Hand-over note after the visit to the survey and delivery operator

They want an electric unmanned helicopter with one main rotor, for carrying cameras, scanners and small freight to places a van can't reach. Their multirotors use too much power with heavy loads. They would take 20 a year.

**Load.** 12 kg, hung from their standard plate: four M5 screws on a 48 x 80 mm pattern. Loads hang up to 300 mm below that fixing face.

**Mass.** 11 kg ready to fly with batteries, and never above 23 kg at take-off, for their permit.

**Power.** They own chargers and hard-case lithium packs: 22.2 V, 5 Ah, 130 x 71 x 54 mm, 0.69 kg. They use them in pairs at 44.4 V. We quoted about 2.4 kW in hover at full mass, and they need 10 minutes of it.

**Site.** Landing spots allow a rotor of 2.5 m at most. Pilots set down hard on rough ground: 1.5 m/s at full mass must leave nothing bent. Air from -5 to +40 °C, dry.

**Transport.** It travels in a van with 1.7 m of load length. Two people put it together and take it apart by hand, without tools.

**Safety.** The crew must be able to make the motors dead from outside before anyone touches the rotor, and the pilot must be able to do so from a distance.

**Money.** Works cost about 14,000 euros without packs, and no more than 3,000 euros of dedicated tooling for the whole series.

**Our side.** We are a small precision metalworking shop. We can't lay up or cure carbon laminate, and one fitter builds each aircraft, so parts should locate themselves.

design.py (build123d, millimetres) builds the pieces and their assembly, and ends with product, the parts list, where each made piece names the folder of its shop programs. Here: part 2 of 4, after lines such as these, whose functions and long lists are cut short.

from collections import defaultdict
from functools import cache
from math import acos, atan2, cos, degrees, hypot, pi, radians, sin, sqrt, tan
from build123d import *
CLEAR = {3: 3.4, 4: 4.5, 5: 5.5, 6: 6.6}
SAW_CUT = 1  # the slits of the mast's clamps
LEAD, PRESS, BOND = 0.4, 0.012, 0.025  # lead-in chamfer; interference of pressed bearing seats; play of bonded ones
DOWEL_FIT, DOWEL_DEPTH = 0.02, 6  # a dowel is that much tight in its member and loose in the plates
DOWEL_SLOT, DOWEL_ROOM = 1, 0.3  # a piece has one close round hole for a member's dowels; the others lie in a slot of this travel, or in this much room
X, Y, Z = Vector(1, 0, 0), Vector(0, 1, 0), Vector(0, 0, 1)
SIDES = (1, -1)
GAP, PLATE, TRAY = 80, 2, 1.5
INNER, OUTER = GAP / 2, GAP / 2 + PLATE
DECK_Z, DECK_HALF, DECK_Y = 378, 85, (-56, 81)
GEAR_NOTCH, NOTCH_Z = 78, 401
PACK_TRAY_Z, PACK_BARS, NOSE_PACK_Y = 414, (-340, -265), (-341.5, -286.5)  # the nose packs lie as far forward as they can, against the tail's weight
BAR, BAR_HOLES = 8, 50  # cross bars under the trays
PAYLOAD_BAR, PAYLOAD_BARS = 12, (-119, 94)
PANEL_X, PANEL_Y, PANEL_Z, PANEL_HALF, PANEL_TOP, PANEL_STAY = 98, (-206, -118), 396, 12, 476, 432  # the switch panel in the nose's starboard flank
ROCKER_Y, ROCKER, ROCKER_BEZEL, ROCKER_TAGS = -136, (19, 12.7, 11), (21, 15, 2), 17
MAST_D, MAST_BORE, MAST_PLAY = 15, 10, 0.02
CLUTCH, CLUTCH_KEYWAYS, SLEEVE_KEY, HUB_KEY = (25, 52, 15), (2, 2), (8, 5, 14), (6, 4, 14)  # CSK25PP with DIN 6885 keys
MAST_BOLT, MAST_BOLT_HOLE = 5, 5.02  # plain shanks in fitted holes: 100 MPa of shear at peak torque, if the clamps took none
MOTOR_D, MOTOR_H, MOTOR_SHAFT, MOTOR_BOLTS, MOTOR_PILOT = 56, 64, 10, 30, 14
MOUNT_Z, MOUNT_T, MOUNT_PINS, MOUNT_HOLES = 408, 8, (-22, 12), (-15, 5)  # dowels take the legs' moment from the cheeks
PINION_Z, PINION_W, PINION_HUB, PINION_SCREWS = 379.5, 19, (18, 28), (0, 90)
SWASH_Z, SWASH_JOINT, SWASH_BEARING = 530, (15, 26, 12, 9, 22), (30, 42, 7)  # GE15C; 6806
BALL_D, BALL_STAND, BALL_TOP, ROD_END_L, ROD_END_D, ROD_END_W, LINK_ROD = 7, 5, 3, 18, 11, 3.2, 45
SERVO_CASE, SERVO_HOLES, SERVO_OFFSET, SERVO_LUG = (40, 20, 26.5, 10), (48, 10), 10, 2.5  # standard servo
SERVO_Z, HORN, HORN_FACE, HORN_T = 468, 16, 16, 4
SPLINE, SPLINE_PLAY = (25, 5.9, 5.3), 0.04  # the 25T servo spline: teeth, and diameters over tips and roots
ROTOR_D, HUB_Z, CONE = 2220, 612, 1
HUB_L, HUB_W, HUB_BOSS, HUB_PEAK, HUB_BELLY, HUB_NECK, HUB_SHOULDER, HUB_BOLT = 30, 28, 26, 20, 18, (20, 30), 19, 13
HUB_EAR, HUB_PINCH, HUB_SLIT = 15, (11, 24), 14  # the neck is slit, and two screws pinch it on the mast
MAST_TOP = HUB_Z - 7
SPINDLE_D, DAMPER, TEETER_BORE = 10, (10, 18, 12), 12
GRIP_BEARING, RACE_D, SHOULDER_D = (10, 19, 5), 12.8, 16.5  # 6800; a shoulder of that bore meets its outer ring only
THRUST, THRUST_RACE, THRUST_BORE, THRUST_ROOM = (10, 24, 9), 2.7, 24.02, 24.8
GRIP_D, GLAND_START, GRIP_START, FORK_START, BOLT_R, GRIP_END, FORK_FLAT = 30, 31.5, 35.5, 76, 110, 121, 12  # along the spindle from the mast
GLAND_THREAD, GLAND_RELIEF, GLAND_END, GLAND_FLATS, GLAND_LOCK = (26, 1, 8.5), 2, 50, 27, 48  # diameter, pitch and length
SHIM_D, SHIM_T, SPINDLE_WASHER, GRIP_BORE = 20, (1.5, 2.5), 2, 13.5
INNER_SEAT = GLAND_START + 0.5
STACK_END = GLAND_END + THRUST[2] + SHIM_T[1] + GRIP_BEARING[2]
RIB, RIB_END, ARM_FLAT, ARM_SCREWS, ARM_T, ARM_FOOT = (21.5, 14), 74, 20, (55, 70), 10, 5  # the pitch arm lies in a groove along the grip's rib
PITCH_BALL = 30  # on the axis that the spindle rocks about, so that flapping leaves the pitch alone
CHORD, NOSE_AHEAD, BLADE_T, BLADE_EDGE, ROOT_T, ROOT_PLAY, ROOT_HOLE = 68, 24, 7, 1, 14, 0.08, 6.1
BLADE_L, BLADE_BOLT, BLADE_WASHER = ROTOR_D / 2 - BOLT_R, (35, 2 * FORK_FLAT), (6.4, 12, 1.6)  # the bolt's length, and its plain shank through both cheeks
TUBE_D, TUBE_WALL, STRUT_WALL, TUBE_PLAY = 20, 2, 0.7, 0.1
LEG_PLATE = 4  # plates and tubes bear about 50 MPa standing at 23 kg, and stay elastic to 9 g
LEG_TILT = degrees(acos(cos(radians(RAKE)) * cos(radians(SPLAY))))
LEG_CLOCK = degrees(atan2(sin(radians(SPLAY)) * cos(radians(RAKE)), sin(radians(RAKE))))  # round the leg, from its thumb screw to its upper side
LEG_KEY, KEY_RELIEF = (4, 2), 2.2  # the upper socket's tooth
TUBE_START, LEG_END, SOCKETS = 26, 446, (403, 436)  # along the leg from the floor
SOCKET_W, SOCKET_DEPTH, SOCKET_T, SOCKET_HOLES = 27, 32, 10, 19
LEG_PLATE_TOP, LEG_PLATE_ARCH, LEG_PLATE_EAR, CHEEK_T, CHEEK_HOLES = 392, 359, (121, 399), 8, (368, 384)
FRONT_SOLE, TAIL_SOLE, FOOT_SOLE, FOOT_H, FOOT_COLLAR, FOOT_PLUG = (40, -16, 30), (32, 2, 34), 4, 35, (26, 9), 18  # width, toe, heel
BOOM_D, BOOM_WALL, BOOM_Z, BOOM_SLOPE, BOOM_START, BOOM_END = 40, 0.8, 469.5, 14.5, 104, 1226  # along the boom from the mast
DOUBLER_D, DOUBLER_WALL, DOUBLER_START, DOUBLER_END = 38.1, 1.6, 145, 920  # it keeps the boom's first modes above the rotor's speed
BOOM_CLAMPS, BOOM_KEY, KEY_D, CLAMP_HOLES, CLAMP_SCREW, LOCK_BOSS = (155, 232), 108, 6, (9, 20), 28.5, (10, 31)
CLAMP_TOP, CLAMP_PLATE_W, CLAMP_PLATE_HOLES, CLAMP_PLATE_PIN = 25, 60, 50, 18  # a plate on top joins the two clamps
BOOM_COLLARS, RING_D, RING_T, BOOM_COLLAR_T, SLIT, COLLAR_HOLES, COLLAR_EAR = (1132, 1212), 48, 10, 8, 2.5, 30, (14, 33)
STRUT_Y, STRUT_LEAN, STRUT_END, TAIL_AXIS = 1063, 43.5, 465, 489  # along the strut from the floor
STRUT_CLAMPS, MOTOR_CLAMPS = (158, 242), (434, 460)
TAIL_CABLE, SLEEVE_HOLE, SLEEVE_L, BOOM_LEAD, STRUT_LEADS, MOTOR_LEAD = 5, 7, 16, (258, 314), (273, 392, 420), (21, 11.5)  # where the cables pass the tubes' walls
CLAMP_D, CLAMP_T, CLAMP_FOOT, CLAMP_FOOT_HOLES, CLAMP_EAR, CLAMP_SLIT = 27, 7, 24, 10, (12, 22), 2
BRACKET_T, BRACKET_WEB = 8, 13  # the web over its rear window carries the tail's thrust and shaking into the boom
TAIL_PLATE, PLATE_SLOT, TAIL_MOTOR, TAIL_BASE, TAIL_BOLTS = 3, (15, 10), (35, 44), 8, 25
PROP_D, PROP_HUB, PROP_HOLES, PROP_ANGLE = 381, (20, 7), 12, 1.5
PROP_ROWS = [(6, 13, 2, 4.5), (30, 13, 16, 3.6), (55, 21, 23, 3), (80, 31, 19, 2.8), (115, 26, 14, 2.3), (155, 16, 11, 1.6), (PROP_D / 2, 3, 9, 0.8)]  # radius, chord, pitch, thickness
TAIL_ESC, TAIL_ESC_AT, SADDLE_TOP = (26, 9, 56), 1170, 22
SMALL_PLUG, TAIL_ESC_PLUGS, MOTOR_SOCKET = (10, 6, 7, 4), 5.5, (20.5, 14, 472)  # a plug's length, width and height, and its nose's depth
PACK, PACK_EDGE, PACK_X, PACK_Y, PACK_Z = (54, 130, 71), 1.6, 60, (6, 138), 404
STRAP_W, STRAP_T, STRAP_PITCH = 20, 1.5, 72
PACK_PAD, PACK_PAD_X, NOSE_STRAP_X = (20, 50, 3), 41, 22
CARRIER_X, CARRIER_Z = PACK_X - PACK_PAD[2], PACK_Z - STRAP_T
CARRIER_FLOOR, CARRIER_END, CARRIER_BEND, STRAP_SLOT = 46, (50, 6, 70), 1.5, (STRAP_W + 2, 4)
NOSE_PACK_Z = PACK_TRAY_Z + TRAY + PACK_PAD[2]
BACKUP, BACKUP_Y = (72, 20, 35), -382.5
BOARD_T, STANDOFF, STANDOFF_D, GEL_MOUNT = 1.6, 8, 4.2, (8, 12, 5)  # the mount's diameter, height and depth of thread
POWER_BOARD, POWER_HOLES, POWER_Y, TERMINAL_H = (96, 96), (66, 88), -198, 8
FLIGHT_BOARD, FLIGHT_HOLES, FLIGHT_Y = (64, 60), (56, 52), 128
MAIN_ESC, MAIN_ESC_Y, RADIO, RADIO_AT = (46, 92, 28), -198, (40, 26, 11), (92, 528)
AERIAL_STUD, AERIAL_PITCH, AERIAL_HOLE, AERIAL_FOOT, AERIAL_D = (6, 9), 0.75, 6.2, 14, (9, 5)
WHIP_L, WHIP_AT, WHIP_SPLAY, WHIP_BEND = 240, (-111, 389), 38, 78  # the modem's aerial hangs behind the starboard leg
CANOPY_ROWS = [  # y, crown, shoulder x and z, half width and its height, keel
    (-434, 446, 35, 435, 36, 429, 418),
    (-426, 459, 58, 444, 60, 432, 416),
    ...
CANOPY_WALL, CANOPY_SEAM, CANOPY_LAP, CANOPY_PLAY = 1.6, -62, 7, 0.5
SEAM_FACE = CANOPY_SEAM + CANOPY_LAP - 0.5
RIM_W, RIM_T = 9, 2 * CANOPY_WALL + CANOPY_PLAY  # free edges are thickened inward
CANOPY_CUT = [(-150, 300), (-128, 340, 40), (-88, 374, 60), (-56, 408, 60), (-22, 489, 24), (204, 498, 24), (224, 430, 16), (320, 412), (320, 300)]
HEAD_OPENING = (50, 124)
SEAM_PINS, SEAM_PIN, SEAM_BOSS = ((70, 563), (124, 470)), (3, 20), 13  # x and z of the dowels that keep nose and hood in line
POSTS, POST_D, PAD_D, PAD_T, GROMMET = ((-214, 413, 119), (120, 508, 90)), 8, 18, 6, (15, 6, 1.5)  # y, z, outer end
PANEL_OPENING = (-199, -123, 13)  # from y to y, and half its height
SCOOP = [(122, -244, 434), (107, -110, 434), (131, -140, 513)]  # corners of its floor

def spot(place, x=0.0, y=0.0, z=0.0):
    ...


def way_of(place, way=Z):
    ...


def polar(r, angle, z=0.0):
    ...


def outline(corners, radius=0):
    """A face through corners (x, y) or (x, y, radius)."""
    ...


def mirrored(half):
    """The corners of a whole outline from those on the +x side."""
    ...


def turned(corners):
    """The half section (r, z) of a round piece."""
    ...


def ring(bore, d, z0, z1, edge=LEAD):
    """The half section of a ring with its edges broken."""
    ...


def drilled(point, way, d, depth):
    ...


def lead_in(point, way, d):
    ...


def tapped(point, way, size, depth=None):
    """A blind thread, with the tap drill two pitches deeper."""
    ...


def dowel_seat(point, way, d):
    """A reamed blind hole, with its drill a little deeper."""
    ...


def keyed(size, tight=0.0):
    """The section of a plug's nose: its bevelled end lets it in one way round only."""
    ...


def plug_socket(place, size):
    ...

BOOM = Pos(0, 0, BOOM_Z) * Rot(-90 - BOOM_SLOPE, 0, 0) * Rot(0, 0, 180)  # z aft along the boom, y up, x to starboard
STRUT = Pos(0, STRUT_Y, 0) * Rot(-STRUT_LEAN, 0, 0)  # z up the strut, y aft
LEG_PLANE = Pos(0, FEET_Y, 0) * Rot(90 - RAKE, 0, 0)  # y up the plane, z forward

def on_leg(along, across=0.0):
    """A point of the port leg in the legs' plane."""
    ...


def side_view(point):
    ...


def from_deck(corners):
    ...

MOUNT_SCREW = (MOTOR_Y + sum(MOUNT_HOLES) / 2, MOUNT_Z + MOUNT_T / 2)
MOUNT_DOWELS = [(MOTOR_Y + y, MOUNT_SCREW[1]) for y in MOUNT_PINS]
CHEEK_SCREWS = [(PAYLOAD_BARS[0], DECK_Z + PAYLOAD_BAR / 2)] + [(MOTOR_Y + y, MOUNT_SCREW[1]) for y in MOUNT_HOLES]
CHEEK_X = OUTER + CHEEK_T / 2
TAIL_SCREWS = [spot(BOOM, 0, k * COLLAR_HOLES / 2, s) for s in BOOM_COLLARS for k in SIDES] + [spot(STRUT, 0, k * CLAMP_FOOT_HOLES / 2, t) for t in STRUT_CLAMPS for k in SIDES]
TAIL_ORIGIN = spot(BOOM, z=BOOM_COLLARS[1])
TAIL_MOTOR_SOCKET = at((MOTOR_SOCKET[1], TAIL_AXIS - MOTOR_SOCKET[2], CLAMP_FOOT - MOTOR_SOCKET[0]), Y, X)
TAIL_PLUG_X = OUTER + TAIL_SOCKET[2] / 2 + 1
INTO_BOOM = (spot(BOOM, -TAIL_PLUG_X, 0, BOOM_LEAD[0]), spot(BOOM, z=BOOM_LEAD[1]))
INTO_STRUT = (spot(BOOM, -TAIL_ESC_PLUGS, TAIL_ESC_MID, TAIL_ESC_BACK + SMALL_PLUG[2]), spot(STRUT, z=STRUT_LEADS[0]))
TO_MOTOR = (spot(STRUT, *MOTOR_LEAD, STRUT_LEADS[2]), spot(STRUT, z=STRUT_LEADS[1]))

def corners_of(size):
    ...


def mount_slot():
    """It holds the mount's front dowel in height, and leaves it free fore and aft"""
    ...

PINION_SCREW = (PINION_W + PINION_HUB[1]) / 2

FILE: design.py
# ======== Head
def make_hub():
    side = mirrored([(0, HUB_PEAK + 1, 12), (HUB_SHOULDER, 14), (HUB_SHOULDER, -14), (HUB_EAR + 1, -HUB_BELLY)])
    end = mirrored([(HUB_W / 2, -HUB_BELLY), (HUB_W / 2, 9, 8), (5, HUB_PEAK + 2)])
    with BuildPart() as part:
        extrude(Plane.YZ * outline(side), amount=HUB_W / 2, both=True)
        extrude(Plane.XZ * outline(end), amount=HUB_L, both=True, mode=Mode.INTERSECT)
        Cylinder(HUB_BOSS / 2, 2 * HUB_L, rotation=(90, 0, 0))
        with BuildSketch(Plane.XY.offset(-HUB_NECK[1])):
            RectangleRounded(HUB_NECK[0], 2 * HUB_EAR, 2)
        extrude(amount=HUB_NECK[1] - HUB_BELLY)
        drilled((0, 0, -HUB_NECK[1]), Z, MAST_D, MAST_TOP - HUB_Z + HUB_NECK[1])
        lead_in((0, 0, -HUB_NECK[1]), Z, MAST_D)
        drilled((0, -HUB_L, 0), Y, TEETER_BORE, 2 * HUB_L)  # lets the spindle rock 3 degrees in its dampers
        for s in SIDES:
            drilled((0, s * HUB_L, 0), -s * Y, DAMPER[1], DAMPER[2])
            lead_in((0, s * HUB_L, 0), -s * Y, DAMPER[1])
            drilled((0, s * HUB_PINCH[0], -HUB_PINCH[1]), s * X, CLEAR[4], HUB_W)
            drilled((0, s * HUB_PINCH[0], -HUB_PINCH[1]), -s * X, 4, HUB_W)
        drilled((-HUB_W / 2, 0, -HUB_BOLT), X, MAST_BOLT_HOLE, HUB_W)
        with Locations((0, 0, -HUB_NECK[1])):
            Box(SAW_CUT, 2 * HUB_L, 2 * HUB_SLIT, mode=Mode.SUBTRACT)
    return part.part


def make_spindle():
    r, end = SPINDLE_D / 2 - 0.01, STACK_END - 0.1
    with BuildPart() as part:
        revolve(turned([(0, -end), (r - LEAD, -end), (r, LEAD - end), (r, end - LEAD), (r - LEAD, end), (0, end)]), Axis.Z)
        for s in SIDES:
            tapped((0, 0, s * end), -s * Z, 6, 16)
    return part.part


THRUST_UNDERCUT = (GLAND_END + THRUST[2] - THRUST_RACE - 0.8, STACK_END - GRIP_BEARING[2] - 0.5)  # the race on the spindle runs free in it


def grip_section(thread=GLAND_THREAD[0]):
    """The bore takes, from the hub's side, the outer bearing, the thrust bearing and the gland"""
    r, seat, bore, room = GRIP_D / 2, (GRIP_BEARING[1] - PRESS) / 2, THRUST_BORE / 2, THRUST_ROOM / 2
    minor, neck, (step, mouth) = (GLAND_THREAD[0] - GLAND_THREAD[1]) / 2, GRIP_START + GLAND_THREAD[2] + GLAND_RELIEF, THRUST_UNDERCUT
    corners = [(thread / 2, GRIP_START), (r, GRIP_START), (r, GRIP_END), (GRIP_BORE / 2, GRIP_END), (GRIP_BORE / 2, STACK_END + 0.5), (SHOULDER_D / 2, STACK_END + 0.5),
               (SHOULDER_D / 2, STACK_END), (seat, STACK_END), (seat, mouth + LEAD), (seat + LEAD, mouth), (room, mouth), (room, step), (bore, step), (bore, neck + minor - bore),
               (minor, neck), (thread / 2, neck)]
    return turned([(x, u - GRIP_START) for x, u in dict.fromkeys(corners)])


def make_grip():
    """z runs out along the blade from the grip's inner end; the fork is set at the cone angle."""
    r, bolt, rib = GRIP_D / 2, Pos(0, 0, BOLT_R - GRIP_START), RIB_END - GRIP_START
    fork = bolt * Rot(-CONE, 0, 0)
    with BuildPart() as part:
        with BuildSketch() as end:
            Circle(r)
            Rectangle(*RIB, align=(Align.MIN, Align.CENTER))
            fillet(end.vertices().filter_by(lambda v: 0 < v.X < r), 5.2)
            with Locations((ARM_FLAT, 0)):
                Rectangle(ARM_FOOT, ARM_T + 0.05, align=(Align.MIN, Align.CENTER), mode=Mode.SUBTRACT)
            Circle(r - 1, mode=Mode.SUBTRACT)
        extrude(amount=rib)
        revolve(grip_section(), Axis.Z)
        with BuildSketch(Plane(fork * Plane.ZY.location)):
            add(outline([(FORK_START - BOLT_R, -ROOT_T / 2, 4.5), (20, -ROOT_T / 2), (20, ROOT_T / 2), (FORK_START - BOLT_R, ROOT_T / 2, 4.5)]))
            for s in SIDES:
                add(outline([(-28, s * (r + 2)), (-12, s * FORK_FLAT, 20), (20, s * FORK_FLAT), (20, s * (r + 2))]))
        extrude(amount=GRIP_D, both=True, mode=Mode.SUBTRACT)
        with BuildSketch(Plane(bolt * Plane.ZX.location)):
            add(outline([(-6, -r - 1), (20, -r - 1), (20, r + 1), (-6, r + 1)]))
            add(outline([(-16, -r - 1), (GRIP_END - BOLT_R - 0.5, -10, 9), (GRIP_END - BOLT_R - 0.5, 10, 9), (-16, r + 1)]), mode=Mode.SUBTRACT)
        extrude(amount=GRIP_D, both=True, mode=Mode.SUBTRACT)
        drilled(spot(fork, y=r), way_of(fork, -Y), ROOT_HOLE, GRIP_D)
        for u in (GLAND_LOCK, *ARM_SCREWS):
            drilled((0, 0, u - GRIP_START), X, 3, RIB[0])
    return part.part


GLAND_PILOT = THRUST_BORE - 0.03


def make_grip_gland():  # screwed into the grip, it carries the blade's pull to the thrust bearing
    r, seat, pilot, thread = GRIP_D / 2, (GRIP_BEARING[1] - PRESS) / 2, GLAND_PILOT / 2, GLAND_THREAD[0] / 2
    first, last, floor = GRIP_START + GLAND_RELIEF, GRIP_START + GLAND_THREAD[2], INNER_SEAT + GRIP_BEARING[2]
    corners = [(seat + LEAD, GLAND_START), (r - 1, GLAND_START), (r, GLAND_START + 1), (r, GRIP_START), (pilot, GRIP_START), (pilot, first), (thread, first), (thread, last - 0.7),
               (pilot, last), (pilot, GLAND_END - LEAD), (pilot - LEAD, GLAND_END), (GRIP_BORE / 2, GLAND_END), (GRIP_BORE / 2, floor + 0.5), (SHOULDER_D / 2, floor + 0.5),
               (SHOULDER_D / 2, floor), (seat, floor), (seat, GLAND_START + LEAD)]
    with BuildPart() as part:
        revolve(turned([(x, u - GLAND_START) for x, u in corners]), Axis.Z)
        Box(GLAND_FLATS, 2 * GRIP_D, 2 * GLAND_END, mode=Mode.INTERSECT)
    return part.part


def make_pitch_arm():
    """x runs toward the trailing edge, y out along the blade from the mast."""
    foot, inner, outer = ARM_FLAT + ARM_FOOT, PITCH_BALL - 4, PITCH_BALL + 4
    with BuildPart() as part:
        with BuildSketch():
            add(outline([(ARM_FLAT, RIB_END), (ARM_FLAT, HUB_L, 10), (inner, 15, 10), (inner, BALL_STAND, 1), (outer, BALL_STAND, 1), (outer, 16, 10), (foot, 42, 30), (foot, RIB_END, 1)]))
        extrude(amount=ARM_T / 2, both=True)
        for u in ARM_SCREWS:
            drilled((foot, u, 0), -X, CLEAR[3], ARM_FOOT)
        tapped((PITCH_BALL, BALL_STAND, 0), Y, 3)
    return part.part


def washer(bore, d, thickness, edge=0):
    with BuildPart() as part:
        revolve(ring(bore, d, 0, thickness, edge), Axis.Z)
    return part.part


def make_grip_spacer():
    return washer(SPINDLE_D, RACE_D, INNER_SEAT - HUB_L)


def make_grip_shim():  # backs the thrust race under its balls, and meets only the inner ring of the outer bearing
    bore, disc, boss = SPINDLE_D / 2, SHIM_D / 2, RACE_D / 2
    with BuildPart() as part:
        revolve(turned([(bore, 0), (disc, 0), (disc, SHIM_T[0]), (boss, SHIM_T[0]), (boss, SHIM_T[1]), (bore, SHIM_T[1])]), Axis.Z)
    return part.part


def make_spindle_washer():
    return washer(6.2, RACE_D, SPINDLE_WASHER)


# ======== Legs and tail
def make_leg_plate():
    edge, low, high = SOCKET_W / 2, SOCKETS[0] - SOCKET_T / 2 - 1, SOCKETS[1] + 2
    with BuildPart() as part:
        with BuildSketch():
            half = [(62, LEG_PLATE_TOP, 10), (84, LEG_PLATE_EAR[1], 10), (*LEG_PLATE_EAR, 7), (LEG_PLATE_EAR[0], 382, 8), (*on_leg(high, edge), 8), (*on_leg(low, edge), 3),
                    (*on_leg(low, -edge), 3), (*on_leg(high - 2, -edge), 6), (60, LEG_PLATE_ARCH, 20)]
            add(outline(mirrored(half)))
            for s in SIDES:
                with Locations(*[(s * x, y) for x, y in (on_leg(t, k * SOCKET_HOLES / 2) for t in SOCKETS for k in SIDES)]):
                    Circle(CLEAR[3] / 2, mode=Mode.SUBTRACT)
                with Locations(*[(s * x, y) for x, y in [on_leg(SOCKETS[1]), *((CHEEK_X, v) for v in CHEEK_HOLES)]]):
                    Circle(CLEAR[4] / 2, mode=Mode.SUBTRACT)
            with Locations(WHIP_AT):
                Circle(AERIAL_HOLE / 2, mode=Mode.SUBTRACT)
        extrude(amount=LEG_PLATE)
    return Part([part.part.solid().translate((0, -LEG_PLATE_TOP, 0))])


def make_leg_cheek():
    corner = lambda v, n: side_view(spot(LEG_PLANE, 0, v, n * SOCKET_DEPTH / 2))
    front, top = PAYLOAD_BARS[0] - 6, MOUNT_Z + MOUNT_T + 2
    with BuildPart() as part:
        with BuildSketch():
            add(outline(from_deck([(*corner(LEG_PLATE_ARCH + 2, 1), 2), (*corner(LEG_PLATE_ARCH + 2, -1), 2), (*corner(LEG_PLATE_TOP + 6, -1), 6), (-64, DECK_Z - 2, 6), (-GEAR_NOTCH, DECK_Z + 1, 4),
                                   (-GEAR_NOTCH, top, 5), (front, top, 8), (front, DECK_Z, 5), (*corner(LEG_PLATE_TOP + 5, 1), 3.2)])))
            add(outline(from_deck([(-114, 404), (-87, 404), (-87, 380), (-108, 390)]), 4), mode=Mode.SUBTRACT)
            for d, points in ((CLEAR[4], CHEEK_SCREWS), (4 + DOWEL_FIT, MOUNT_DOWELS[1:]), (6.5, [MOUNT_SCREW])):
                with Locations(*from_deck(points)):
                    Circle(d / 2, mode=Mode.SUBTRACT)
            add(mount_slot(), mode=Mode.SUBTRACT)
        extrude(amount=CHEEK_T)
        for v in CHEEK_HOLES:
            for n in SIDES:
                (a, b), (c, d) = from_deck([corner(v, n), corner(v, -n)])
                tapped((a, b, CHEEK_T / 2), (c - a, d - b, 0), 4)
    return part.part


def leg_socket(toothed):
    bore = TUBE_D + TUBE_PLAY
    with BuildPart() as part:
        with BuildSketch():
            RectangleRounded(SOCKET_W, SOCKET_DEPTH, 1)
            Circle(bore / 2, mode=Mode.SUBTRACT)
        extrude(amount=SOCKET_T / 2, both=True)
        lead_in((0, 0, SOCKET_T / 2), -Z, bore)
        for x, y in corners_of((SOCKET_HOLES, SOCKET_DEPTH)):
            tapped((x, y, 0), (0, -y, 0), 3)
        if toothed:
            lead_in((0, 0, -SOCKET_T / 2), Z, bore)
            with Locations(Rot(0, 0, -LEG_CLOCK) * Pos(0, TUBE_D / 2 - 0.3)):
                Box(LEG_KEY[0], 2 * LEG_KEY[1], SOCKET_T)
                with GridLocations(LEG_KEY[0] + KEY_RELIEF, 0, 2, 1):
                    Cylinder(KEY_RELIEF / 2, SOCKET_T, mode=Mode.SUBTRACT)
            drilled((0, 0, 0), Y, 4, SOCKET_DEPTH / 2)
            drilled((0, 0, 0), -Y, 4.1, SOCKET_DEPTH / 2)
    return part.part


def make_leg_socket():
    return leg_socket(False)


def make_keyed_socket():  # the leg's notch seats on its tooth; it is turned over for the other side
    return leg_socket(True)


def tube(d, wall, length):
    return ring(d - 2 * wall, d, 0, length, 0)


def sleeve_hole(place, passage):
    """The slanted hole for a cable's sleeve, in a tube that lies at that place."""
    outside, inside = (Plane(place).to_local_coords(p) for p in passage)
    drilled(inside, outside - inside, SLEEVE_HOLE, (outside - inside).length)


LEG_NOTCH = SOCKETS[1] - SOCKET_T / 2 - TUBE_START


def make_leg():  # the notch lies on its upper side, and it has a cross hole for each side of the aircraft
    with BuildPart() as part:
        revolve(tube(TUBE_D, TUBE_WALL, LEG_END - TUBE_START), Axis.Z)
        with BuildSketch(Plane.XZ):
            with Locations((0, LEG_NOTCH)):
                Rectangle(LEG_KEY[0] + 0.2, 2 * SOCKET_T, align=(Align.CENTER, Align.MIN))
            with Locations((0, LEG_NOTCH + KEY_RELIEF / 2)):
                SlotCenterToCenter(LEG_KEY[0] + 0.2, KEY_RELIEF)
        extrude(amount=-TUBE_D, mode=Mode.SUBTRACT)
        for s in SIDES:
            drilled(polar(-TUBE_D, 90 + s * LEG_CLOCK, SOCKETS[1] - TUBE_START), polar(1, 90 + s * LEG_CLOCK), 4.1, 2 * TUBE_D)
    return part.part


def make_strut():
    with BuildPart() as part:
        revolve(tube(TUBE_D, STRUT_WALL, STRUT_END - TUBE_START), Axis.Z)
        for passage in (INTO_STRUT, TO_MOTOR):
            sleeve_hole(STRUT * Pos(0, 0, TUBE_START), passage)
    return part.part

def make_boom():
    with BuildPart() as part:
        revolve(tube(BOOM_D, BOOM_WALL, BOOM_END - BOOM_START), Axis.Z)
        with BuildSketch(Plane.YZ):
            SlotCenterToCenter(2 * (BOOM_KEY - BOOM_START), KEY_D + 0.2, rotation=90)  # keys it against turning
        extrude(amount=BOOM_D, both=True, mode=Mode.SUBTRACT)
        drilled((0, 0, BOOM_CLAMPS[0] - BOOM_START), -Y, CLEAR[4], BOOM_D)  # the lock screw keeps it on its key
        sleeve_hole(BOOM * Pos(0, 0, BOOM_START), INTO_BOOM)
    return part.part


SLEEVE_SLOT = (14, 8)  # the cable's sleeve sits in the boom's wall, and passes the doubler in this slot
SLEEVE_SLOT_Z = BOOM_LEAD[1] - (BOOM_LEAD[1] - BOOM_LEAD[0]) * (DOUBLER_D - DOUBLER_WALL) / 2 / TAIL_PLUG_X - DOUBLER_START


def make_boom_doubler():  # bonded into the boom's root with epoxy
    with BuildPart() as part:
        revolve(tube(DOUBLER_D, DOUBLER_WALL, DOUBLER_END - DOUBLER_START), Axis.Z)
        drilled((0, 0, BOOM_CLAMPS[0] - DOUBLER_START), -Y, CLEAR[4], BOOM_D)
        with BuildSketch(Plane.YZ):
            with Locations((0, SLEEVE_SLOT_Z)):
                SlotOverall(*SLEEVE_SLOT, rotation=90)
        extrude(amount=-DOUBLER_D, mode=Mode.SUBTRACT)
    return part.part


def make_boom_cap():  # keeps the tail's cables off the tube's edge
    with BuildPart() as part:
        plug = BOOM_D / 2 - BOOM_WALL - 0.15
        revolve(turned([(0, 0), (plug - 1.5, 0), (plug - 1.5, -6), (plug - LEAD, -6), (plug, LEAD - 6), (plug, 0), (BOOM_D / 2, 0), (BOOM_D / 2, 1.2), (0, 1.2)]), Axis.Z)
        with BuildSketch():
            with Locations((0, 3)):
                RectangleRounded(20, 24, 3)
        extrude(amount=2, mode=Mode.SUBTRACT)
    return part.part


def make_boom_key():
    with BuildPart() as part:
        Cylinder(KEY_D / 2, GAP)
        for s in SIDES:
            tapped((0, 0, s * INNER), -s * Z, 3)
    return part.part


def make_foot_collar():
    return washer(TUBE_D + TUBE_PLAY, *FOOT_COLLAR, LEAD)


def foot(tilt, wall, seat, sections):
    """A shoe through flat sections, with a seat and a plug for a tube that leans toward +y."""
    axis, plug = Plane(Rot(-tilt, 0, 0)), TUBE_D / 2 - wall - 0.15
    with BuildPart() as part:
        loft(sections, ruled=True)
        with BuildSketch(axis.offset(TUBE_START)):
            Circle(seat / 2 + 0.3)
            with Locations((0, 12)):
                Rectangle(4 * seat, 30)
        extrude(amount=2 * FOOT_H, mode=Mode.SUBTRACT)
        with BuildSketch(axis.offset(TUBE_START - 6)):
            Circle(plug)
        extrude(amount=FOOT_PLUG + 6)
        with BuildSketch(axis.offset(TUBE_START + 2)):
            Circle(plug - 2.5)
        extrude(amount=FOOT_PLUG, mode=Mode.SUBTRACT)
    return part.part


def sole(width, toe, heel, z, corner=11):
    w = width / 2
    return Pos(0, 0, z) * outline(mirrored([(w - corner, toe), (w, toe + corner + 2), (w, heel - corner - 2), (w - corner, heel)]), 1)


def make_front_foot():
    return foot(LEG_TILT, TUBE_WALL, FOOT_COLLAR[0], [sole(*FRONT_SOLE, 0), sole(*FRONT_SOLE, FOOT_SOLE), sole(14, 5, 17, FOOT_H, 3)])


def make_tail_foot():
    width, toe, heel = TAIL_SOLE
    return foot(STRUT_LEAN, STRUT_WALL, TUBE_D, [sole(width - 10, toe + 4, heel - 4, 0, 6), sole(*TAIL_SOLE, 2 * FOOT_SOLE, 9), sole(10, 12, 25, FOOT_H + FOOT_SOLE, 2)])


CLAMP_EAR_Y = (-8, -18)  # the slit's upper face and the ear's underside


def boom_clamp(lock):
    with BuildPart() as part:
        with BuildSketch() as plan:
            add(outline([(-INNER, CLAMP_TOP), (INNER, CLAMP_TOP), (INNER, 4), (35, 2), (35, CLAMP_EAR_Y[1], 2), (0, CLAMP_EAR_Y[1]), (0, 4), (-INNER, 4)]))
            Circle(RING_D / 2)
            if lock:
                Rectangle(*LOCK_BOSS, align=(Align.CENTER, Align.MAX))
            fillet(plan.vertices().filter_by(lambda v: abs(hypot(v.X, v.Y) - RING_D / 2) < 0.01 and abs(v.Y) > 1), 3.2)
            Circle((BOOM_D + TUBE_PLAY) / 2, mode=Mode.SUBTRACT)
            with Locations((CLAMP_SCREW, CLAMP_EAR_Y[0] - SLIT / 2)):
                Rectangle(26, SLIT, mode=Mode.SUBTRACT)
        extrude(amount=RING_T / 2, both=True)
        lead_in((0, 0, RING_T / 2), -Z, BOOM_D + TUBE_PLAY)
        drilled((CLAMP_SCREW, CLAMP_EAR_Y[1], 0), Y, CLEAR[4], CLAMP_EAR_Y[0] - CLAMP_EAR_Y[1])
        tapped((CLAMP_SCREW, CLAMP_EAR_Y[0], 0), Y, 4, 7.5)
        if lock:
            drilled((0, 0, 0), -Y, 4, LOCK_BOSS[1])
        dowel_seat((CLAMP_PLATE_PIN, CLAMP_TOP, 0), -Y, 3)
        for s in SIDES:
            tapped((s * CLAMP_PLATE_HOLES / 2, CLAMP_TOP, 0), -Y, 3, 8)
            dowel_seat((s * INNER, sum(CLAMP_HOLES) / 2, 0), -s * X, 3)
            for y in CLAMP_HOLES:
                tapped((s * INNER, y, 0), -s * X, 3)
    return part.part


def make_boom_clamp():  # its thumb screw hangs under the boom
    return boom_clamp(False)


def make_lock_clamp():  # a second thumb screw enters a hole in the boom
    return boom_clamp(True)


def make_clamp_plate():  # it keeps the side plates from racking between the clamps when the tail swings sideways
    span, hole = BOOM_CLAMPS[1] - BOOM_CLAMPS[0], 3 + DOWEL_ROOM
    with BuildPart() as part:
        with BuildSketch():
            RectangleRounded(CLAMP_PLATE_W, span + RING_T, 3)
            with GridLocations(CLAMP_PLATE_HOLES, span, 2, 2):
                Circle(CLEAR[3] / 2, mode=Mode.SUBTRACT)
            with Locations((CLAMP_PLATE_PIN, -span / 2)):
                Circle(hole / 2, mode=Mode.SUBTRACT)
            with Locations((CLAMP_PLATE_PIN, span / 2)):
                SlotCenterToCenter(DOWEL_SLOT, hole, rotation=90, mode=Mode.SUBTRACT)
        extrude(amount=TRAY)
    return part.part


def split_collar(bore, d, thickness, holes, ear, slit):
    """A slit ring with a screwed foot toward -x and an ear toward +y."""
    with BuildPart() as part:
        with BuildSketch() as plan:
            Circle(d / 2)
            add(outline([(-CLAMP_FOOT, -holes / 2 - 3.5, 1), (0, -holes / 2 - 3.5), (0, holes / 2 + 3.5), (-CLAMP_FOOT, holes / 2 + 3.5, 1)]))
            add(outline([(-ear[0] / 2, 0), (ear[0] / 2, 0), (ear[0] / 2, ear[1], 1), (-ear[0] / 2, ear[1], 1)]))
            fillet(plan.vertices().filter_by(lambda v: abs(hypot(v.X, v.Y) - d / 2) < 0.01 and abs(v.Y) > 1), 1.6)
            Circle((bore + TUBE_PLAY) / 2, mode=Mode.SUBTRACT)
            with Locations((0, ear[1] / 2)):
                Rectangle(slit, ear[1] + 1, mode=Mode.SUBTRACT)
        extrude(amount=thickness / 2, both=True)
        lead_in((0, 0, thickness / 2), -Z, bore + TUBE_PLAY)
        for s in SIDES:
            tapped((-CLAMP_FOOT, s * holes / 2, 0), X, 3)
        drilled((0, ear[1] - 4, 0), X, CLEAR[3], ear[0] / 2)
        drilled((0, ear[1] - 4, 0), -X, 3, ear[0] / 2)
    return part.part


def make_boom_collar():
    return split_collar(BOOM_D, RING_D - 1, BOOM_COLLAR_T, COLLAR_HOLES, COLLAR_EAR, SLIT)


def make_strut_clamp():
    return split_collar(TUBE_D, CLAMP_D, CLAMP_T, CLAMP_FOOT_HOLES, CLAMP_EAR, CLAMP_SLIT)


def make_tail_bracket():
    flat = lambda p, *r: (*side_view(p - TAIL_ORIGIN), *r)
    boom, strut = lambda s, y, *r: flat(spot(BOOM, 0, y, s), *r), lambda t, y, *r: flat(spot(STRUT, 0, y, t), *r)
    with BuildPart() as part:
        with BuildSketch():
            add(outline([boom(BOOM_COLLARS[0] - 5, 19, 4), boom(BOOM_COLLARS[0] - 5, -19, 4), boom(BOOM_END - 2, -19, 4), strut(STRUT_CLAMPS[0] - 6, -13, 5),
                         strut(STRUT_CLAMPS[0] - 6, 11, 5), strut(STRUT_CLAMPS[1] + 6, 11, 4), strut(STRUT_CLAMPS[1] + 6, -10, 4), boom(BOOM_END + 8, 19, 10)]))
            add(outline([boom(s, y) for s, y in ((BOOM_COLLARS[0] + 7, 12), (BOOM_COLLARS[0] + 7, -12), (BOOM_COLLARS[1] - 7, -12), (BOOM_COLLARS[1] - 7, 12))], 6), mode=Mode.SUBTRACT)
            add(outline([strut(STRUT_CLAMPS[0] + 8, 5), strut(STRUT_CLAMPS[0] + 8, -7), strut(STRUT_CLAMPS[0] + 33, -9), strut(STRUT_CLAMPS[0] + 41, 5)], 4), mode=Mode.SUBTRACT)
            add(outline([boom(BOOM_COLLARS[1] + 16, 19 - BRACKET_WEB), boom(BOOM_COLLARS[1] + 16, -10), strut(STRUT_CLAMPS[0] + 49, 4), strut(STRUT_CLAMPS[1] - 9, 4)], 4), mode=Mode.SUBTRACT)
            with Locations(*[flat(p) for p in TAIL_SCREWS]):
                Circle(CLEAR[3] / 2, mode=Mode.SUBTRACT)
        extrude(amount=BRACKET_T)
    return part.part


def make_tail_motor_plate():
    """y runs up the strut from the motor's axis; four M3 on a 25 circle."""
    low = MOTOR_CLAMPS[0] - TAIL_AXIS - 6
    with BuildPart() as part:
        with BuildSketch():
            Circle(TAIL_MOTOR[0] / 2 + 0.5)
            add(outline(mirrored([(15, 0), (10, low, 4)])))
            Circle(4, mode=Mode.SUBTRACT)
            with PolarLocations(TAIL_BOLTS / 2, 4, 45):
                Circle(CLEAR[3] / 2, mode=Mode.SUBTRACT)
            with Locations(*[(s * CLAMP_FOOT_HOLES / 2, t - TAIL_AXIS) for t in MOTOR_CLAMPS for s in SIDES]):
                Circle(CLEAR[3] / 2, mode=Mode.SUBTRACT)
            with Locations((0, sum(MOTOR_CLAMPS) / 2 - TAIL_AXIS)):
                SlotOverall(*PLATE_SLOT, rotation=90, mode=Mode.SUBTRACT)
        extrude(amount=TAIL_PLATE)
    return part.part


def make_controller_saddle():
    with BuildPart() as part:
        with BuildSketch():
            add(outline(mirrored([(TAIL_ESC[0] / 2, 14), (TAIL_ESC[0] / 2, SADDLE_TOP)])))
            Circle(BOOM_D / 2 + 0.05, mode=Mode.SUBTRACT)
        extrude(amount=TAIL_ESC[2] / 2, both=True)
    return part.part


# ======== Canopy
def eased(rows, count):
    """Rows at even steps, on curves that pass through the given ones without overshoot."""
    steps = [hypot(b[0] - a[0], max(abs(v - u) for u, v in zip(a[1:], b[1:]))) for a, b in zip(rows, rows[1:])]
    rates = [[(v - u) / h for u, v in zip(a, b)] for a, b, h in zip(rows, rows[1:], steps)]
    slopes = [rates[0], *([2 * p * q / (p + q) if p * q > 0 else 0 for p, q in zip(a, b)] for a, b in zip(rates, rates[1:])), rates[-1]]
    out = []
    for i in range(count):
        s, k = i * sum(steps) / (count - 1), 0
        while k < len(steps) - 1 and s > steps[k]:
            s, k = s - steps[k], k + 1
        t, h = s / steps[k], steps[k]
        out.append([(1 + 2 * t) * (1 - t) ** 2 * a + t * (1 - t) ** 2 * h * p + t * t * (3 - 2 * t) * b + t * t * (t - 1) * h * q
                    for a, b, p, q in zip(rows[k], rows[k + 1], slopes[k], slopes[k + 1])])
    return out


def canopy_points(row):
    """Half a section, from the crown over the shoulder and round the flank to the keel."""
    y, top, sx, sz, w, wz, keel = row
    crown = [(sx * fx, top - (top - sz) * fz) for fx, fz in ((0, 0), (0.45, 0.1), (0.81, 0.46), (1, 1))]
    flank = [(w - (w - sx) * 0.2, (sz + wz) / 2), (w, wz)]
    belly = [(w * fx, wz - (wz - keel) * fz) for fx, fz in ((0.93, 0.42), (0.74, 0.76), (0.4, 0.95), (0, 1))]
    return [Vector(x, y, z) for x, z in crown + flank + belly]


@cache
def canopy_body(inset=0.0):
    """The solid inside the canopy's skin, or that much further in."""
    net = [canopy_points(row) for row in eased(CANOPY_ROWS, 30)]
    wires = []
    for i, points in enumerate(net):
        before, after, half = net[max(i - 1, 0)], net[min(i + 1, len(net) - 1)], []
        for k, p in enumerate(points):
            along = Vector(1, 0, 0) if k == 0 else Vector(-1, 0, 0) if k == len(points) - 1 else (points[k + 1] - p).normalized() + (p - points[k - 1]).normalized()
            out, run = Vector(-along.Z, 0, along.X).normalized(), after[k] - before[k]
            slope = run.dot(out) / run.Y
            fore = 1 / (1 + i) ** 2 - (i == len(net) - 1)
            half.append(p + Vector(0, inset * fore, 0) - out * inset * (hypot(1, slope) * (1.05 if k == 3 else 1) - slope * max(fore, 0)))
        other = [Vector(-p.X, p.Y, p.Z) for p in half]
        crown, hull = other[3:0:-1] + half[:4], half[3:] + other[-2:2:-1]
        wires.append(Wire([Edge.make_spline(crown, parameters=list(range(7))), Edge.make_spline(hull, parameters=list(range(len(hull))))]))
    return Solid.make_loft(wires)


def scoop(side, grow=0.0, aft=0.0):
    """What the sunken air inlet takes out of the cheek."""
    a, b, c = (Vector(side * x, y, z) for x, y, z in SCOOP)
    floor = Plane(b, x_dir=b - a, z_dir=(b - a).cross(c - b))
    front, top = floor.to_local_coords(a), floor.to_local_coords(c)
    face = outline([(front.X, -grow), (grow + aft, -grow, 4 + grow), (top.X + grow + aft, top.Y + grow), (front.X, top.Y + grow)])
    return Solid.extrude((floor * face).face().translate((-side * grow, 0, 0)), Vector(side * 40, 0, -4))


def slab(y0, y1, x0=-200, x1=200):
    return Solid.make_box(x1 - x0, y1 - y0, 400, Plane((x0, y0, 250)))


def post_pads(y, z, end):
    """Flat seats for the grommets, inside and out."""
    for s in SIDES:
        drilled((s * end, y, z), -s * X, PAD_D - 2, 8)
        add(Solid.make_cylinder(PAD_D / 2, PAD_T, Plane((s * end, y, z), z_dir=s * X)))
        drilled((s * end, y, z), s * X, GROMMET[1], PAD_T)
        drilled((s * (end + PAD_T), y, z), s * X, GROMMET[0] + 1, 8)


def seam_bosses(y0, y1, bore, depth):
    """Bosses inside the rim from y0 to y1, bored from y0."""
    way = Y if y1 > y0 else -Y
    for x, z in mirrored(list(SEAM_PINS)):
        add(canopy_body(RIM_T - 1) & Solid.make_cylinder(SEAM_BOSS / 2, abs(y1 - y0), Plane((x, y0, z), z_dir=way)))
        drilled((x, y0, z), way, bore, depth)
        lead_in((x, y0, z), way, bore)


def side_cut(grow=0):
    """What is cut away for the packs and the legs, or that much more."""
    shape = outline(CANOPY_CUT)
    return extrude(Plane.YZ * (offset(shape, grow) if grow else shape), amount=200, both=True)


def head_cut(grow=0):
    half, back = HEAD_OPENING
    return extrude(Pos(0, 0, SWASH_Z - grow) * outline(mirrored([(half + grow, CANOPY_SEAM - 1), (half + grow, back + grow, 8 + grow)])), amount=100)


def panel_cut(grow=0):
    """The opening over the arming plug and the switch, or that much more"""
    front, back, half = PANEL_OPENING
    return extrude(Plane.YZ.offset(-PANEL_X + 20) * Pos((front + back) / 2, PANEL_Z) * RectangleRounded(back - front + 2 * grow, 2 * (half + grow), 5 + grow), amount=-80)


def make_canopy_nose():
    lip, under, cut, rim = CANOPY_WALL + CANOPY_PLAY, RIM_T, side_cut(), side_cut(RIM_W)
    behind_rims = side_cut(RIM_W + 3) + slab(CANOPY_SEAM - 2 * CANOPY_LAP, 400)
    opening, opening_rim, behind_opening = (panel_cut(grow) for grow in (0, RIM_W / 2, RIM_W / 2 + 3))
    with BuildPart() as part:
        add(canopy_body() & slab(-500, CANOPY_SEAM))
        for s in SIDES:
            add(canopy_body(lip) & slab(CANOPY_SEAM - 1, CANOPY_SEAM + CANOPY_LAP, *sorted((s * (HEAD_OPENING[0] + 2), s * 200))))
        add(canopy_body(under) & behind_rims, mode=Mode.SUBTRACT)
        add(canopy_body(under) & behind_opening, mode=Mode.SUBTRACT)
        add((canopy_body(CANOPY_WALL) & slab(-500, CANOPY_SEAM - CANOPY_LAP)).cut(rim, opening_rim, *[scoop(s, CANOPY_WALL) for s in SIDES]), mode=Mode.SUBTRACT)
        for s in SIDES:
            add(scoop(s), mode=Mode.SUBTRACT)
            add(scoop(s, -1.5, 7) & canopy_body(under), mode=Mode.SUBTRACT)
        add([cut, opening], mode=Mode.SUBTRACT)
        post_pads(*POSTS[0])
        seam_bosses(SEAM_FACE, SEAM_FACE - SEAM_PIN[1] / 2 - 3, SEAM_PIN[0] + 0.1, SEAM_PIN[1] / 2)
    return Part([part.part.solid().translate((0, 0, -DECK_Z))])


def make_canopy_hood():
    cuts, rib = [side_cut(), head_cut()], CANOPY_SEAM + CANOPY_LAP + 1
    rims = (side_cut(RIM_W) + head_cut(RIM_W) + slab(rib, rib + RIM_W)) & slab(rib, 400)
    with BuildPart() as part:
        add(canopy_body() & slab(CANOPY_SEAM + 0.1, 400))
        for hollow in (*cuts, canopy_body(RIM_T), canopy_body(CANOPY_WALL) - rims):
            add(hollow, mode=Mode.SUBTRACT)
        add(BOOM * Solid.make_cylinder(BOOM_D / 2 + 2, 120, Plane.XY.offset(250)), mode=Mode.SUBTRACT)
        post_pads(*POSTS[1])
        seam_bosses(rib + 0.5, rib + RIM_W - 0.5, SEAM_PIN[0] + 0.3, RIM_W)
    return Part([part.part.solid().translate((0, 0, -DECK_Z))])


# ======== Boards
def board(size, holes):
    with BuildPart() as part:
        with BuildSketch():
            RectangleRounded(*size, 3)
            with GridLocations(*holes, 2, 2):
                Circle(1.6, mode=Mode.SUBTRACT)
        extrude(amount=BOARD_T)
    return part.part


def make_power_board():
    return board(POWER_BOARD, POWER_HOLES)


def make_flight_board():
    return board(FLIGHT_BOARD, FLIGHT_HOLES)


# ======== Bought parts
KEY = {3: (2.5, 2), 4: (3, 2.5), 5: (4, 3), 6: (5, 4)}  # hexagon sockets of cap and button heads


def socket(top, across, depth):
    with BuildSketch(Plane.XY.offset(top)) as sketch:
        RegularPolygon(across / 2, 6, major_radius=False)
    extrude(sketch.sketch, amount=-depth, mode=Mode.SUBTRACT)


def make_cap_screw(size, length):
    head = {3: 5.5, 4: 7, 5: 8.5, 6: 10}[size] / 2
    with BuildPart() as part:
        revolve(turned([(0, -length), (size / 2 - 0.35, -length), (size / 2, 0.35 - length), (size / 2, 0), (head, 0), (head, 0.9 * size), (head - 0.1 * size, size), (0, size)]), Axis.Z)
        socket(size, KEY[size][0], size / 2)
    return part.part


def make_button_screw(size, length):
    head, high = 0.95 * size, 0.55 * size
    with BuildPart() as part:
        with BuildSketch(Plane.XZ):
            with BuildLine():
                Polyline((0.45 * size, high), (0, high), (0, -length), (size / 2 - 0.35, -length), (size / 2, 0.35 - length), (size / 2, 0), (head, 0), (head, 0.15 * high))
                RadiusArc((head, 0.15 * high), (0.45 * size, high), -1.1 * size)
            make_face()
        revolve(axis=Axis.Z)
        socket(high, KEY[size][1], 0.35 * size)
    return part.part


def make_set_screw(size, length):
    with BuildPart() as part:
        revolve(turned([(0, -length), (size / 2 - 0.45, -length), (size / 2, 0.45 - length), (size / 2, 0), (0, 0)]), Axis.Z)
        socket(0, size / 2, size / 2)
    return part.part


def make_lock_nut(size):
    across, hexagon, high = {3: (5.5, 2.4, 4), 4: (7, 3.2, 5), 5: (8, 4.7, 6.2), 6: (10, 5.2, 7)}[size]
    with BuildPart() as part:
        with BuildSketch():
            RegularPolygon(across / 2, 6, major_radius=False)
        extrude(amount=hexagon)
        revolve(turned([(0, hexagon), (0.47 * across, hexagon), (0.4 * across, high), (0, high)]), Axis.Z)
        drilled((0, 0, 0), Z, size, high)
    return part.part


def make_plain_nut(size, across, high):
    with BuildPart() as part:
        with BuildSketch():
            RegularPolygon(across / 2, 6, major_radius=False)
            Circle(size / 2, mode=Mode.SUBTRACT)
        extrude(amount=high)
    return part.part


def make_snap_ring(size, lugs=False):
    """It lies in its groove, and is open toward +x."""
    groove, _, thickness, breadth = size
    r = groove / 2
    with BuildPart() as part:
        with BuildSketch():
            Circle(max(r, r + breadth))
            ears = [(r + 1.6, s * 3.5) for s in SIDES] * lugs
            for ear in ears:
                with Locations(ear):
                    Circle(2.2)
                    Circle(1, mode=Mode.SUBTRACT)
            Circle(min(r, r + breadth), mode=Mode.SUBTRACT)
            Rectangle(groove, 3 if breadth > 0 else 8, align=(Align.MIN, Align.CENTER), mode=Mode.SUBTRACT)
        extrude(amount=thickness)
    return part.part


def make_thumb_screw(size, length, collar=0):
    """DIN 653, or DIN 464 with a collar."""
    neck = [(size, 0), (size, collar)] if collar else []
    with BuildPart() as part:
        revolve(turned([(0, -length), (size / 2, -length), (size / 2, 0), *neck, (2 * size, collar), (2 * size, collar + size - 0.9), (2 * size - 0.4, collar + size - 0.5), (0, collar + size - 0.5)]), Axis.Z)
    return part.part


def make_dowel(d, length):
    r, edge = d / 2, d / 10
    with BuildPart() as part:
        revolve(turned([(0, 0), (r - edge, 0), (r, edge), (r, length - edge), (r - edge, length), (0, length)]), Axis.Z)
    return part.part


def make_rod(length):
    with BuildPart() as part:
        Cylinder(1.5, length, align=(Align.CENTER, Align.CENTER, Align.MAX))
    return part.part


def raceway(bearing, play=0.0):
    """The inner ring's shoulders and the groove between them, from the underside up."""
    bore, outside, width = bearing
    r = bore / 2 + 0.16 * (outside - bore) + play
    return [(r, 0.3 * width + play), (r - 0.5, 0.4 * width + play), (r - 0.5, 0.6 * width - play), (r, 0.7 * width - play)]


def make_inner_ring(bearing):
    (bore, _, width), groove = bearing, raceway(bearing)
    with BuildPart() as part:
        revolve(turned([(bore / 2, 0.3), (bore / 2 + 0.3, 0), (groove[0][0], 0), *groove, (groove[0][0], width), (bore / 2 + 0.3, width), (bore / 2, width - 0.3)]), Axis.Z)
    return part.part


def make_outer_ring(bearing):
    """With its balls and shields, which stand back from the ring's faces."""
    (bore, outside, width), balls = bearing, raceway(bearing, 0.02)
    a, b, r = balls[0][0], outside / 2 - 0.15 * (outside - bore), outside / 2
    with BuildPart() as part:
        revolve(turned([(a, 0.3), (b, 0.3), (b, 0), (r - 0.3, 0), (r, 0.3), (r, width - 0.3), (r - 0.3, width), (b, width), (b, width - 0.3), (a, width - 0.3), *balls[::-1]]), Axis.Z)
    return part.part


def make_clutch():
    bore, outside, width = CLUTCH
    with BuildPart() as part:
        revolve(ring(bore, outside, 0, width), Axis.Z)
        for z in (0, width - 0.5):
            revolve(ring(bore + 8, outside - 7, z, z + 0.5, 0), Axis.Z, mode=Mode.SUBTRACT)
        Box(bore / 2 + CLUTCH_KEYWAYS[0], SLEEVE_KEY[0] + 0.04, width, align=(Align.MIN, Align.CENTER, Align.MIN), mode=Mode.SUBTRACT)
        with Locations((0, CLUTCH_KEYWAYS[1] - outside / 2, 0)):
            Box(HUB_KEY[0] + 0.04, 3, width, align=(Align.CENTER, Align.MAX, Align.MIN), mode=Mode.SUBTRACT)
    return part.part


def make_key(size):
    """Its length lies along x, its height along z."""
    width, height, length = size
    with BuildPart() as part:
        with BuildSketch():
            SlotOverall(length - 0.1, width + 0.02)
        extrude(amount=height)
    return part.part


def blade_half_thickness(f):
    """A symmetric NACA section with a blunt trailing edge; f runs from 0 at the nose to 1."""
    return 5 * BLADE_T * (0.2969 * sqrt(f) - 0.126 * f - 0.3516 * f ** 2 + 0.2843 * f ** 3 - 0.1036 * f ** 4) + BLADE_EDGE / 2 * f


def make_blade():
    """x runs from the bolt to the tip, y toward the trailing edge."""
    upper = [(CHORD * f - NOSE_AHEAD, blade_half_thickness(f)) for f in ((1 - cos(pi * k / 14)) / 2 for k in range(15))]
    heel, nose, edge = -16, -NOSE_AHEAD - 2, CHORD - NOSE_AHEAD + 2
    with BuildPart() as part:
        with BuildSketch(Plane.YZ.offset(heel - 1)):
            with BuildLine():
                Spline(*[(y, -z) for y, z in upper[:0:-1]], *upper)
                Line(upper[-1], (upper[-1][0], -upper[-1][1]))
            make_face()
        extrude(amount=BLADE_L - heel + 1)
        pad = outline([(-24, -12), (30, -12, 8), (30, 12, 8), (-24, 12)])
        skirt = outline([(-24, -21), (75, -21, 17), (75, 24, 17), (-24, 24)])
        for s in SIDES:
            loft([Pos(0, 0, s) * skirt, Pos(0, 0, s * (ROOT_T - ROOT_PLAY) / 2) * pad], ruled=True)
        plan = outline([(heel, -13, 8), (0, nose), (BLADE_L + 1, nose), (BLADE_L + 1, edge), (10, edge), (heel, 18, 10)])
        extrude(plan, amount=ROOT_T, both=True, mode=Mode.INTERSECT)
        Cylinder(ROOT_HOLE / 2, ROOT_T, mode=Mode.SUBTRACT)
    return part.part


def make_joint_ball():
    bore, _, width, _, sphere = SWASH_JOINT
    with BuildPart() as part:
        Sphere(sphere / 2)
        Cylinder(sphere, width, mode=Mode.INTERSECT)
        Cylinder(bore / 2, width, mode=Mode.SUBTRACT)
    return part.part


def make_joint_race():
    _, outside, _, width, sphere = SWASH_JOINT
    with BuildPart() as part:
        Cylinder(outside / 2, width)
        Sphere(sphere / 2 + 0.04, mode=Mode.SUBTRACT)
    return part.part


def make_rod_end():
    with BuildPart() as part:
        Cylinder(ROD_END_D / 2, ROD_END_W)
        with Locations((5.5, 0, 0)):
            Box(4, 5, ROD_END_W)
        add(Solid.make_cylinder(3, ROD_END_L - 7, Plane.YZ.offset(7)))
        Sphere(BALL_D / 2 + 0.03, mode=Mode.SUBTRACT)
        drilled((ROD_END_L, 0, 0), -X, 3, ROD_END_L - 7.5)
    return part.part


def make_rod_end_ball():
    with BuildPart() as part:
        Sphere(BALL_D / 2)
        Cylinder(BALL_D, 2 * BALL_TOP, mode=Mode.INTERSECT)
        revolve(turned([(0, -BALL_STAND), (2.7, -BALL_STAND), (2.2, 1 - BALL_STAND), (2.2, BALL_TOP), (0, BALL_TOP)]), Axis.Z)
        Cylinder(1.53, 12, mode=Mode.SUBTRACT)
    return part.part


def make_servo_case():
    """The origin lies on the output axis, level with the underside of the lugs."""
    length, width, below, above = SERVO_CASE
    with BuildPart() as part:
        with BuildSketch(Plane.XY.offset(-below)):
            with Locations((SERVO_OFFSET, 0)):
                RectangleRounded(length, width, 2.2)
        extrude(amount=below + above)
        with BuildSketch():
            with Locations((SERVO_OFFSET, 0)):
                RectangleRounded(SERVO_HOLES[0] + 7, width - 2, 2)
                with GridLocations(*SERVO_HOLES, 2, 2):
                    Circle(CLEAR[3] / 2, mode=Mode.SUBTRACT)
        extrude(amount=SERVO_LUG)
        add(Solid.make_cylinder(7, 1.5, Plane.XY.offset(above)))
        drilled((0, 0, above + 1.5), -Z, 6.1, 7.5)
    return part.part


def servo_spline(play=0.0):
    count, *diameters = SPLINE
    return outline([tuple(polar((diameters[k % 2] + play) / 2, 180 * k / count))[:2] for k in range(2 * count)])


def make_servo_output():
    foot, shoulder = SERVO_CASE[3] - 5.9, SERVO_CASE[3] + 1.5
    with BuildPart() as part:
        revolve(turned([(0, foot), (3, foot), (3, shoulder), (0, shoulder)]), Axis.Z)
        extrude(Pos(0, 0, shoulder) * servo_spline(), amount=HORN_FACE - 1 - shoulder)
        drilled((0, 0, HORN_FACE - 1), -Z, 3, 7)
    return part.part


def make_servo_horn():
    with BuildPart() as part:
        with BuildSketch(Plane.XY.offset(HORN_FACE - HORN_T)):
            Circle(5.5)
            with Locations((HORN / 2, 0)):
                SlotCenterToCenter(HORN, 7.5)
            with Locations((HORN, 0)):
                Circle(1.5, mode=Mode.SUBTRACT)
            Circle(1.6, mode=Mode.SUBTRACT)
        extrude(amount=HORN_T)
        extrude(Pos(0, 0, HORN_FACE - HORN_T) * servo_spline(SPLINE_PLAY), amount=HORN_T - 1, mode=Mode.SUBTRACT)
    return part.part


def motor_stator(d, height, shaft, bolts, size, base):
    with BuildPart() as part:
        revolve(turned([(shaft / 2 + 0.05, 0), (d / 2 - 2, 0), (d / 2, 2), (d / 2, base), (d / 2 - 5, base), (d / 2 - 5, height - 8), (shaft / 2 + 0.05, height - 8)]), Axis.Z)
        for k in range(4):
            drilled(polar(bolts / 2, 45 + 90 * k), Z, size, base)
    return part.part


def motor_can(d, height, shaft, base, below):
    with BuildPart() as part:
        revolve(turned([(0, -below), (shaft / 2 - 0.01, -below), (shaft / 2 - 0.01, height - 7), (d / 2 - 4.5, height - 7), (d / 2 - 4.5, base + 0.5), (d / 2, base + 0.5),
                        (d / 2, height - 6), (d / 2 - 5, height - 2), (10, height - 2), (10, height), (0, height)]), Axis.Z)
    return part.part


SHAFT_FLAT = MOTOR_SHAFT / 2 - 0.5


def make_main_stator():
    with BuildPart() as part:
        add(motor_stator(MOTOR_D, MOTOR_H, MOTOR_SHAFT, MOTOR_BOLTS, 4, 9))
        revolve(ring(MOTOR_SHAFT + 0.1, MOTOR_PILOT - 0.05, -2, 0, 0), Axis.Z)
    return part.part


def make_main_can():
    below = MOUNT_Z + MOUNT_T - PINION_Z
    with BuildPart() as part:
        add(motor_can(MOTOR_D, MOTOR_H, MOTOR_SHAFT, 9, below - 2))
        with Locations(*[Rot(0, 0, angle) * Pos(SHAFT_FLAT + 1, 0, PINION_SCREW - below) for angle in PINION_SCREWS]):
            Box(2, MOTOR_SHAFT, 8, mode=Mode.SUBTRACT)
        for k in range(6):
            drilled(polar(17, 60 * k, MOTOR_H), -Z, 9, 7.5)
    return part.part


def make_tail_stator():  # the socket on its short leads is drawn on its base
    with BuildPart() as part:
        add(motor_stator(*TAIL_MOTOR, 5, TAIL_BOLTS, 3, TAIL_BASE))
        with Locations(TAIL_MOTOR_SOCKET):
            Box(*SMALL_PLUG[:2], SMALL_PLUG[3] + 2, align=(Align.CENTER, Align.CENTER, Align.MAX))
        plug_socket(TAIL_MOTOR_SOCKET, SMALL_PLUG)
    return part.part


def make_tail_can():
    with BuildPart() as part:
        add(motor_can(*TAIL_MOTOR, 5, TAIL_BASE, 0))
        add(Solid.make_cylinder(1.98, 4, Plane.XY.offset(TAIL_MOTOR[1])))
        for s in SIDES:
            drilled((0, s * PROP_HOLES / 2, TAIL_MOTOR[1]), -Z, 3, 6)
    return part.part


def make_propeller():
    """The blades lie along x, and push toward -z."""
    sections = []
    for r, chord, pitch, thick in eased(PROP_ROWS, 16):
        sections.append(Plane.YZ.offset(r) * Pos(-5, PROP_HUB[1] / 2 - 1) * Rot(0, 0, pitch) * Pos(chord / 2, 0) * Ellipse(chord / 2, thick / 2))
    blade = Solid.make_loft([s.wire() for s in sections])
    with BuildPart() as part:
        Cylinder(PROP_HUB[0] / 2, PROP_HUB[1], align=(Align.CENTER, Align.CENTER, Align.MIN))
        add([blade, blade.rotate(Axis.Z, 180)])
        drilled((0, 0, 0), Z, 4, PROP_HUB[1])
        for s in SIDES:
            drilled((0, s * PROP_HOLES / 2, 0), Z, 3.1, PROP_HUB[1])
    return part.part


def make_case(size, radius, fins=0, sockets=(), plug=None):
    """A pack or a cased unit that stands on z = 0, with sockets for that plug."""
    with BuildPart() as part:
        Box(*size, align=(Align.CENTER, Align.CENTER, Align.MIN))
        fillet(part.edges(), radius)
        if fins:
            with Locations((0, 0, size[2])), GridLocations(size[0] / (fins + 1), 0, fins, 1):
                Box(3, size[1], 12, mode=Mode.SUBTRACT)
        for place in sockets:
            with Locations(place):
                Box(plug[0] - 1, plug[1] - 1, plug[3], align=(Align.CENTER, Align.CENTER, Align.MAX))
            plug_socket(place, plug)
    return part.part


def make_plug(size):
    """Its body stands on z = 0; the contacts lie sunk in its nose, out of a finger's reach"""
    with BuildPart() as part:
        with BuildSketch():
            RectangleRounded(*size[:2], 1.5)
        extrude(amount=size[2])
        extrude(keyed(size, 0.02), amount=0.2 - size[3])
    return part.part

def make_aerial(length, bend=0):
    """Its foot stands on z = 0, and the sleeved dipole leans from there toward +x."""
    (d, tip), knee = AERIAL_D, Pos(0, 0, AERIAL_FOOT) * Rot(0, bend, 0)
    with BuildPart() as part:
        revolve(turned([(0, -AERIAL_STUD[1]), (AERIAL_STUD[0] / 2, -AERIAL_STUD[1]), (AERIAL_STUD[0] / 2, 0), (d / 2 + 1, 0), (d / 2 + 1, AERIAL_FOOT + d / 2 + 1, 3), (0, AERIAL_FOOT + d / 2 + 1)]), Axis.Z)
        add(knee * revolve(turned([(0, 0), (d / 2, 0), (tip / 2, length, 2), (0, length)]), Axis.Z, mode=Mode.PRIVATE))
    return part.part


def make_rocker_switch():
    """Its bezel lies on z = 0; two barbs spring out behind the panel."""
    length, _, depth = ROCKER
    with BuildPart() as part:
        Box(*ROCKER_BEZEL, align=(Align.CENTER, Align.CENTER, Align.MIN))
        Box(*ROCKER, align=(Align.CENTER, Align.CENTER, Align.MAX))
        with BuildSketch(Plane.XZ):
            add(outline([(-8.3, 0), (8.3, 0), (8.3, 5), (0, 3), (-8.3, 2.1)]))
        extrude(amount=5, both=True)
        with BuildSketch(Plane.XZ):
            add(outline(mirrored([(length / 2, 2 - depth), (length / 2 + 0.5, -PLATE)])))
        extrude(amount=2.5, both=True)
        with GridLocations(7, 0, 2, 1):
            Box(0.8, 4.8, ROCKER_TAGS, align=(Align.CENTER, Align.CENTER, Align.MAX))
    return part.part


def make_pack_pad():
    with BuildPart() as part:
        Box(*PACK_PAD, align=(Align.CENTER, Align.CENTER, Align.MIN))
    return part.part


def band(corners, width=STRAP_W, thickness=STRAP_T):
    """A strap that is drawn tight round these corners; its buckle and overlap are left out"""
    inside = outline(corners)
    with BuildPart() as part:
        with BuildSketch():
            add(inside)
            offset(amount=thickness)
            add(inside, mode=Mode.SUBTRACT)
        extrude(amount=width / 2, both=True)
    return part.part


def make_pack_strap():
    """Round a pack and the carrier's back; x runs outboard and y up from the pack's lower inner edge."""
    back = CARRIER_X - TRAY - PACK_X
    return band([(0, 0), (PACK[0], 0, PACK_EDGE), (PACK[0], PACK[2], PACK_EDGE), (0, PACK[2]), (back, CARRIER_END[2] - STRAP_T), (back, STRAP_SLOT[1] - STRAP_T)])


def make_nose_strap():  # round both packs in the nose, their tray and its bars
    front, back, top, under = NOSE_PACK_Y[0] - PACK[0] / 2, NOSE_PACK_Y[1] + PACK[0] / 2, NOSE_PACK_Z + PACK[2], PACK_TRAY_Z - BAR
    corners = [(back, PACK_TRAY_Z), (back, top, PACK_EDGE), (front, top, PACK_EDGE), (front, PACK_TRAY_Z), (PACK_BARS[0] - BAR / 2, under), (PACK_BARS[1] + BAR / 2, under)]
    return band([(y - sum(PACK_BARS) / 2, z - PACK_TRAY_Z, *r) for y, z, *r in corners])


def make_backup_strap():
    return band(mirrored([(BACKUP[1] / 2, 0), (BACKUP[1] / 2, NOSE_PACK_Z - PACK_TRAY_Z + BACKUP[2], PACK_EDGE)]))


def make_controller_strap():
    return band(mirrored([(MAIN_ESC[0] / 2, -MAIN_ESC[2], 2), (MAIN_ESC[0] / 2, TRAY)]))


def make_cable_tie():  # round the tail motor's leads, and through the slot of its plate
    (x, y), r, face, slot = MOTOR_LEAD, TAIL_CABLE / 2, CLAMP_FOOT + TAIL_PLATE, PLATE_SLOT[1] / 2
    return band([(CLAMP_FOOT, slot), (face, slot), (face, y + 0.2), (x + 1, y + r, 2), (x - r, y + r, 2), (x - r, y - 1, 2)], 2.5, 1)


def make_gel_mount():
    d, height, thread = GEL_MOUNT
    with BuildPart() as part:
        Cylinder(d / 2, height, align=(Align.CENTER, Align.CENTER, Align.MIN))
        drilled((0, 0, 0), Z, 3, thread)
        drilled((0, 0, height), -Z, 3, thread)
    return part.part


def make_grommet():
    flange, neck, thickness = GROMMET
    with BuildPart() as part:
        revolve(turned([(1.55, 0), (neck / 2 + 0.04, 0), (neck / 2 + 0.04, PAD_T), (flange / 2, PAD_T), (flange / 2, PAD_T + thickness), (1.55, PAD_T + thickness)]), Axis.Z)
    return part.part
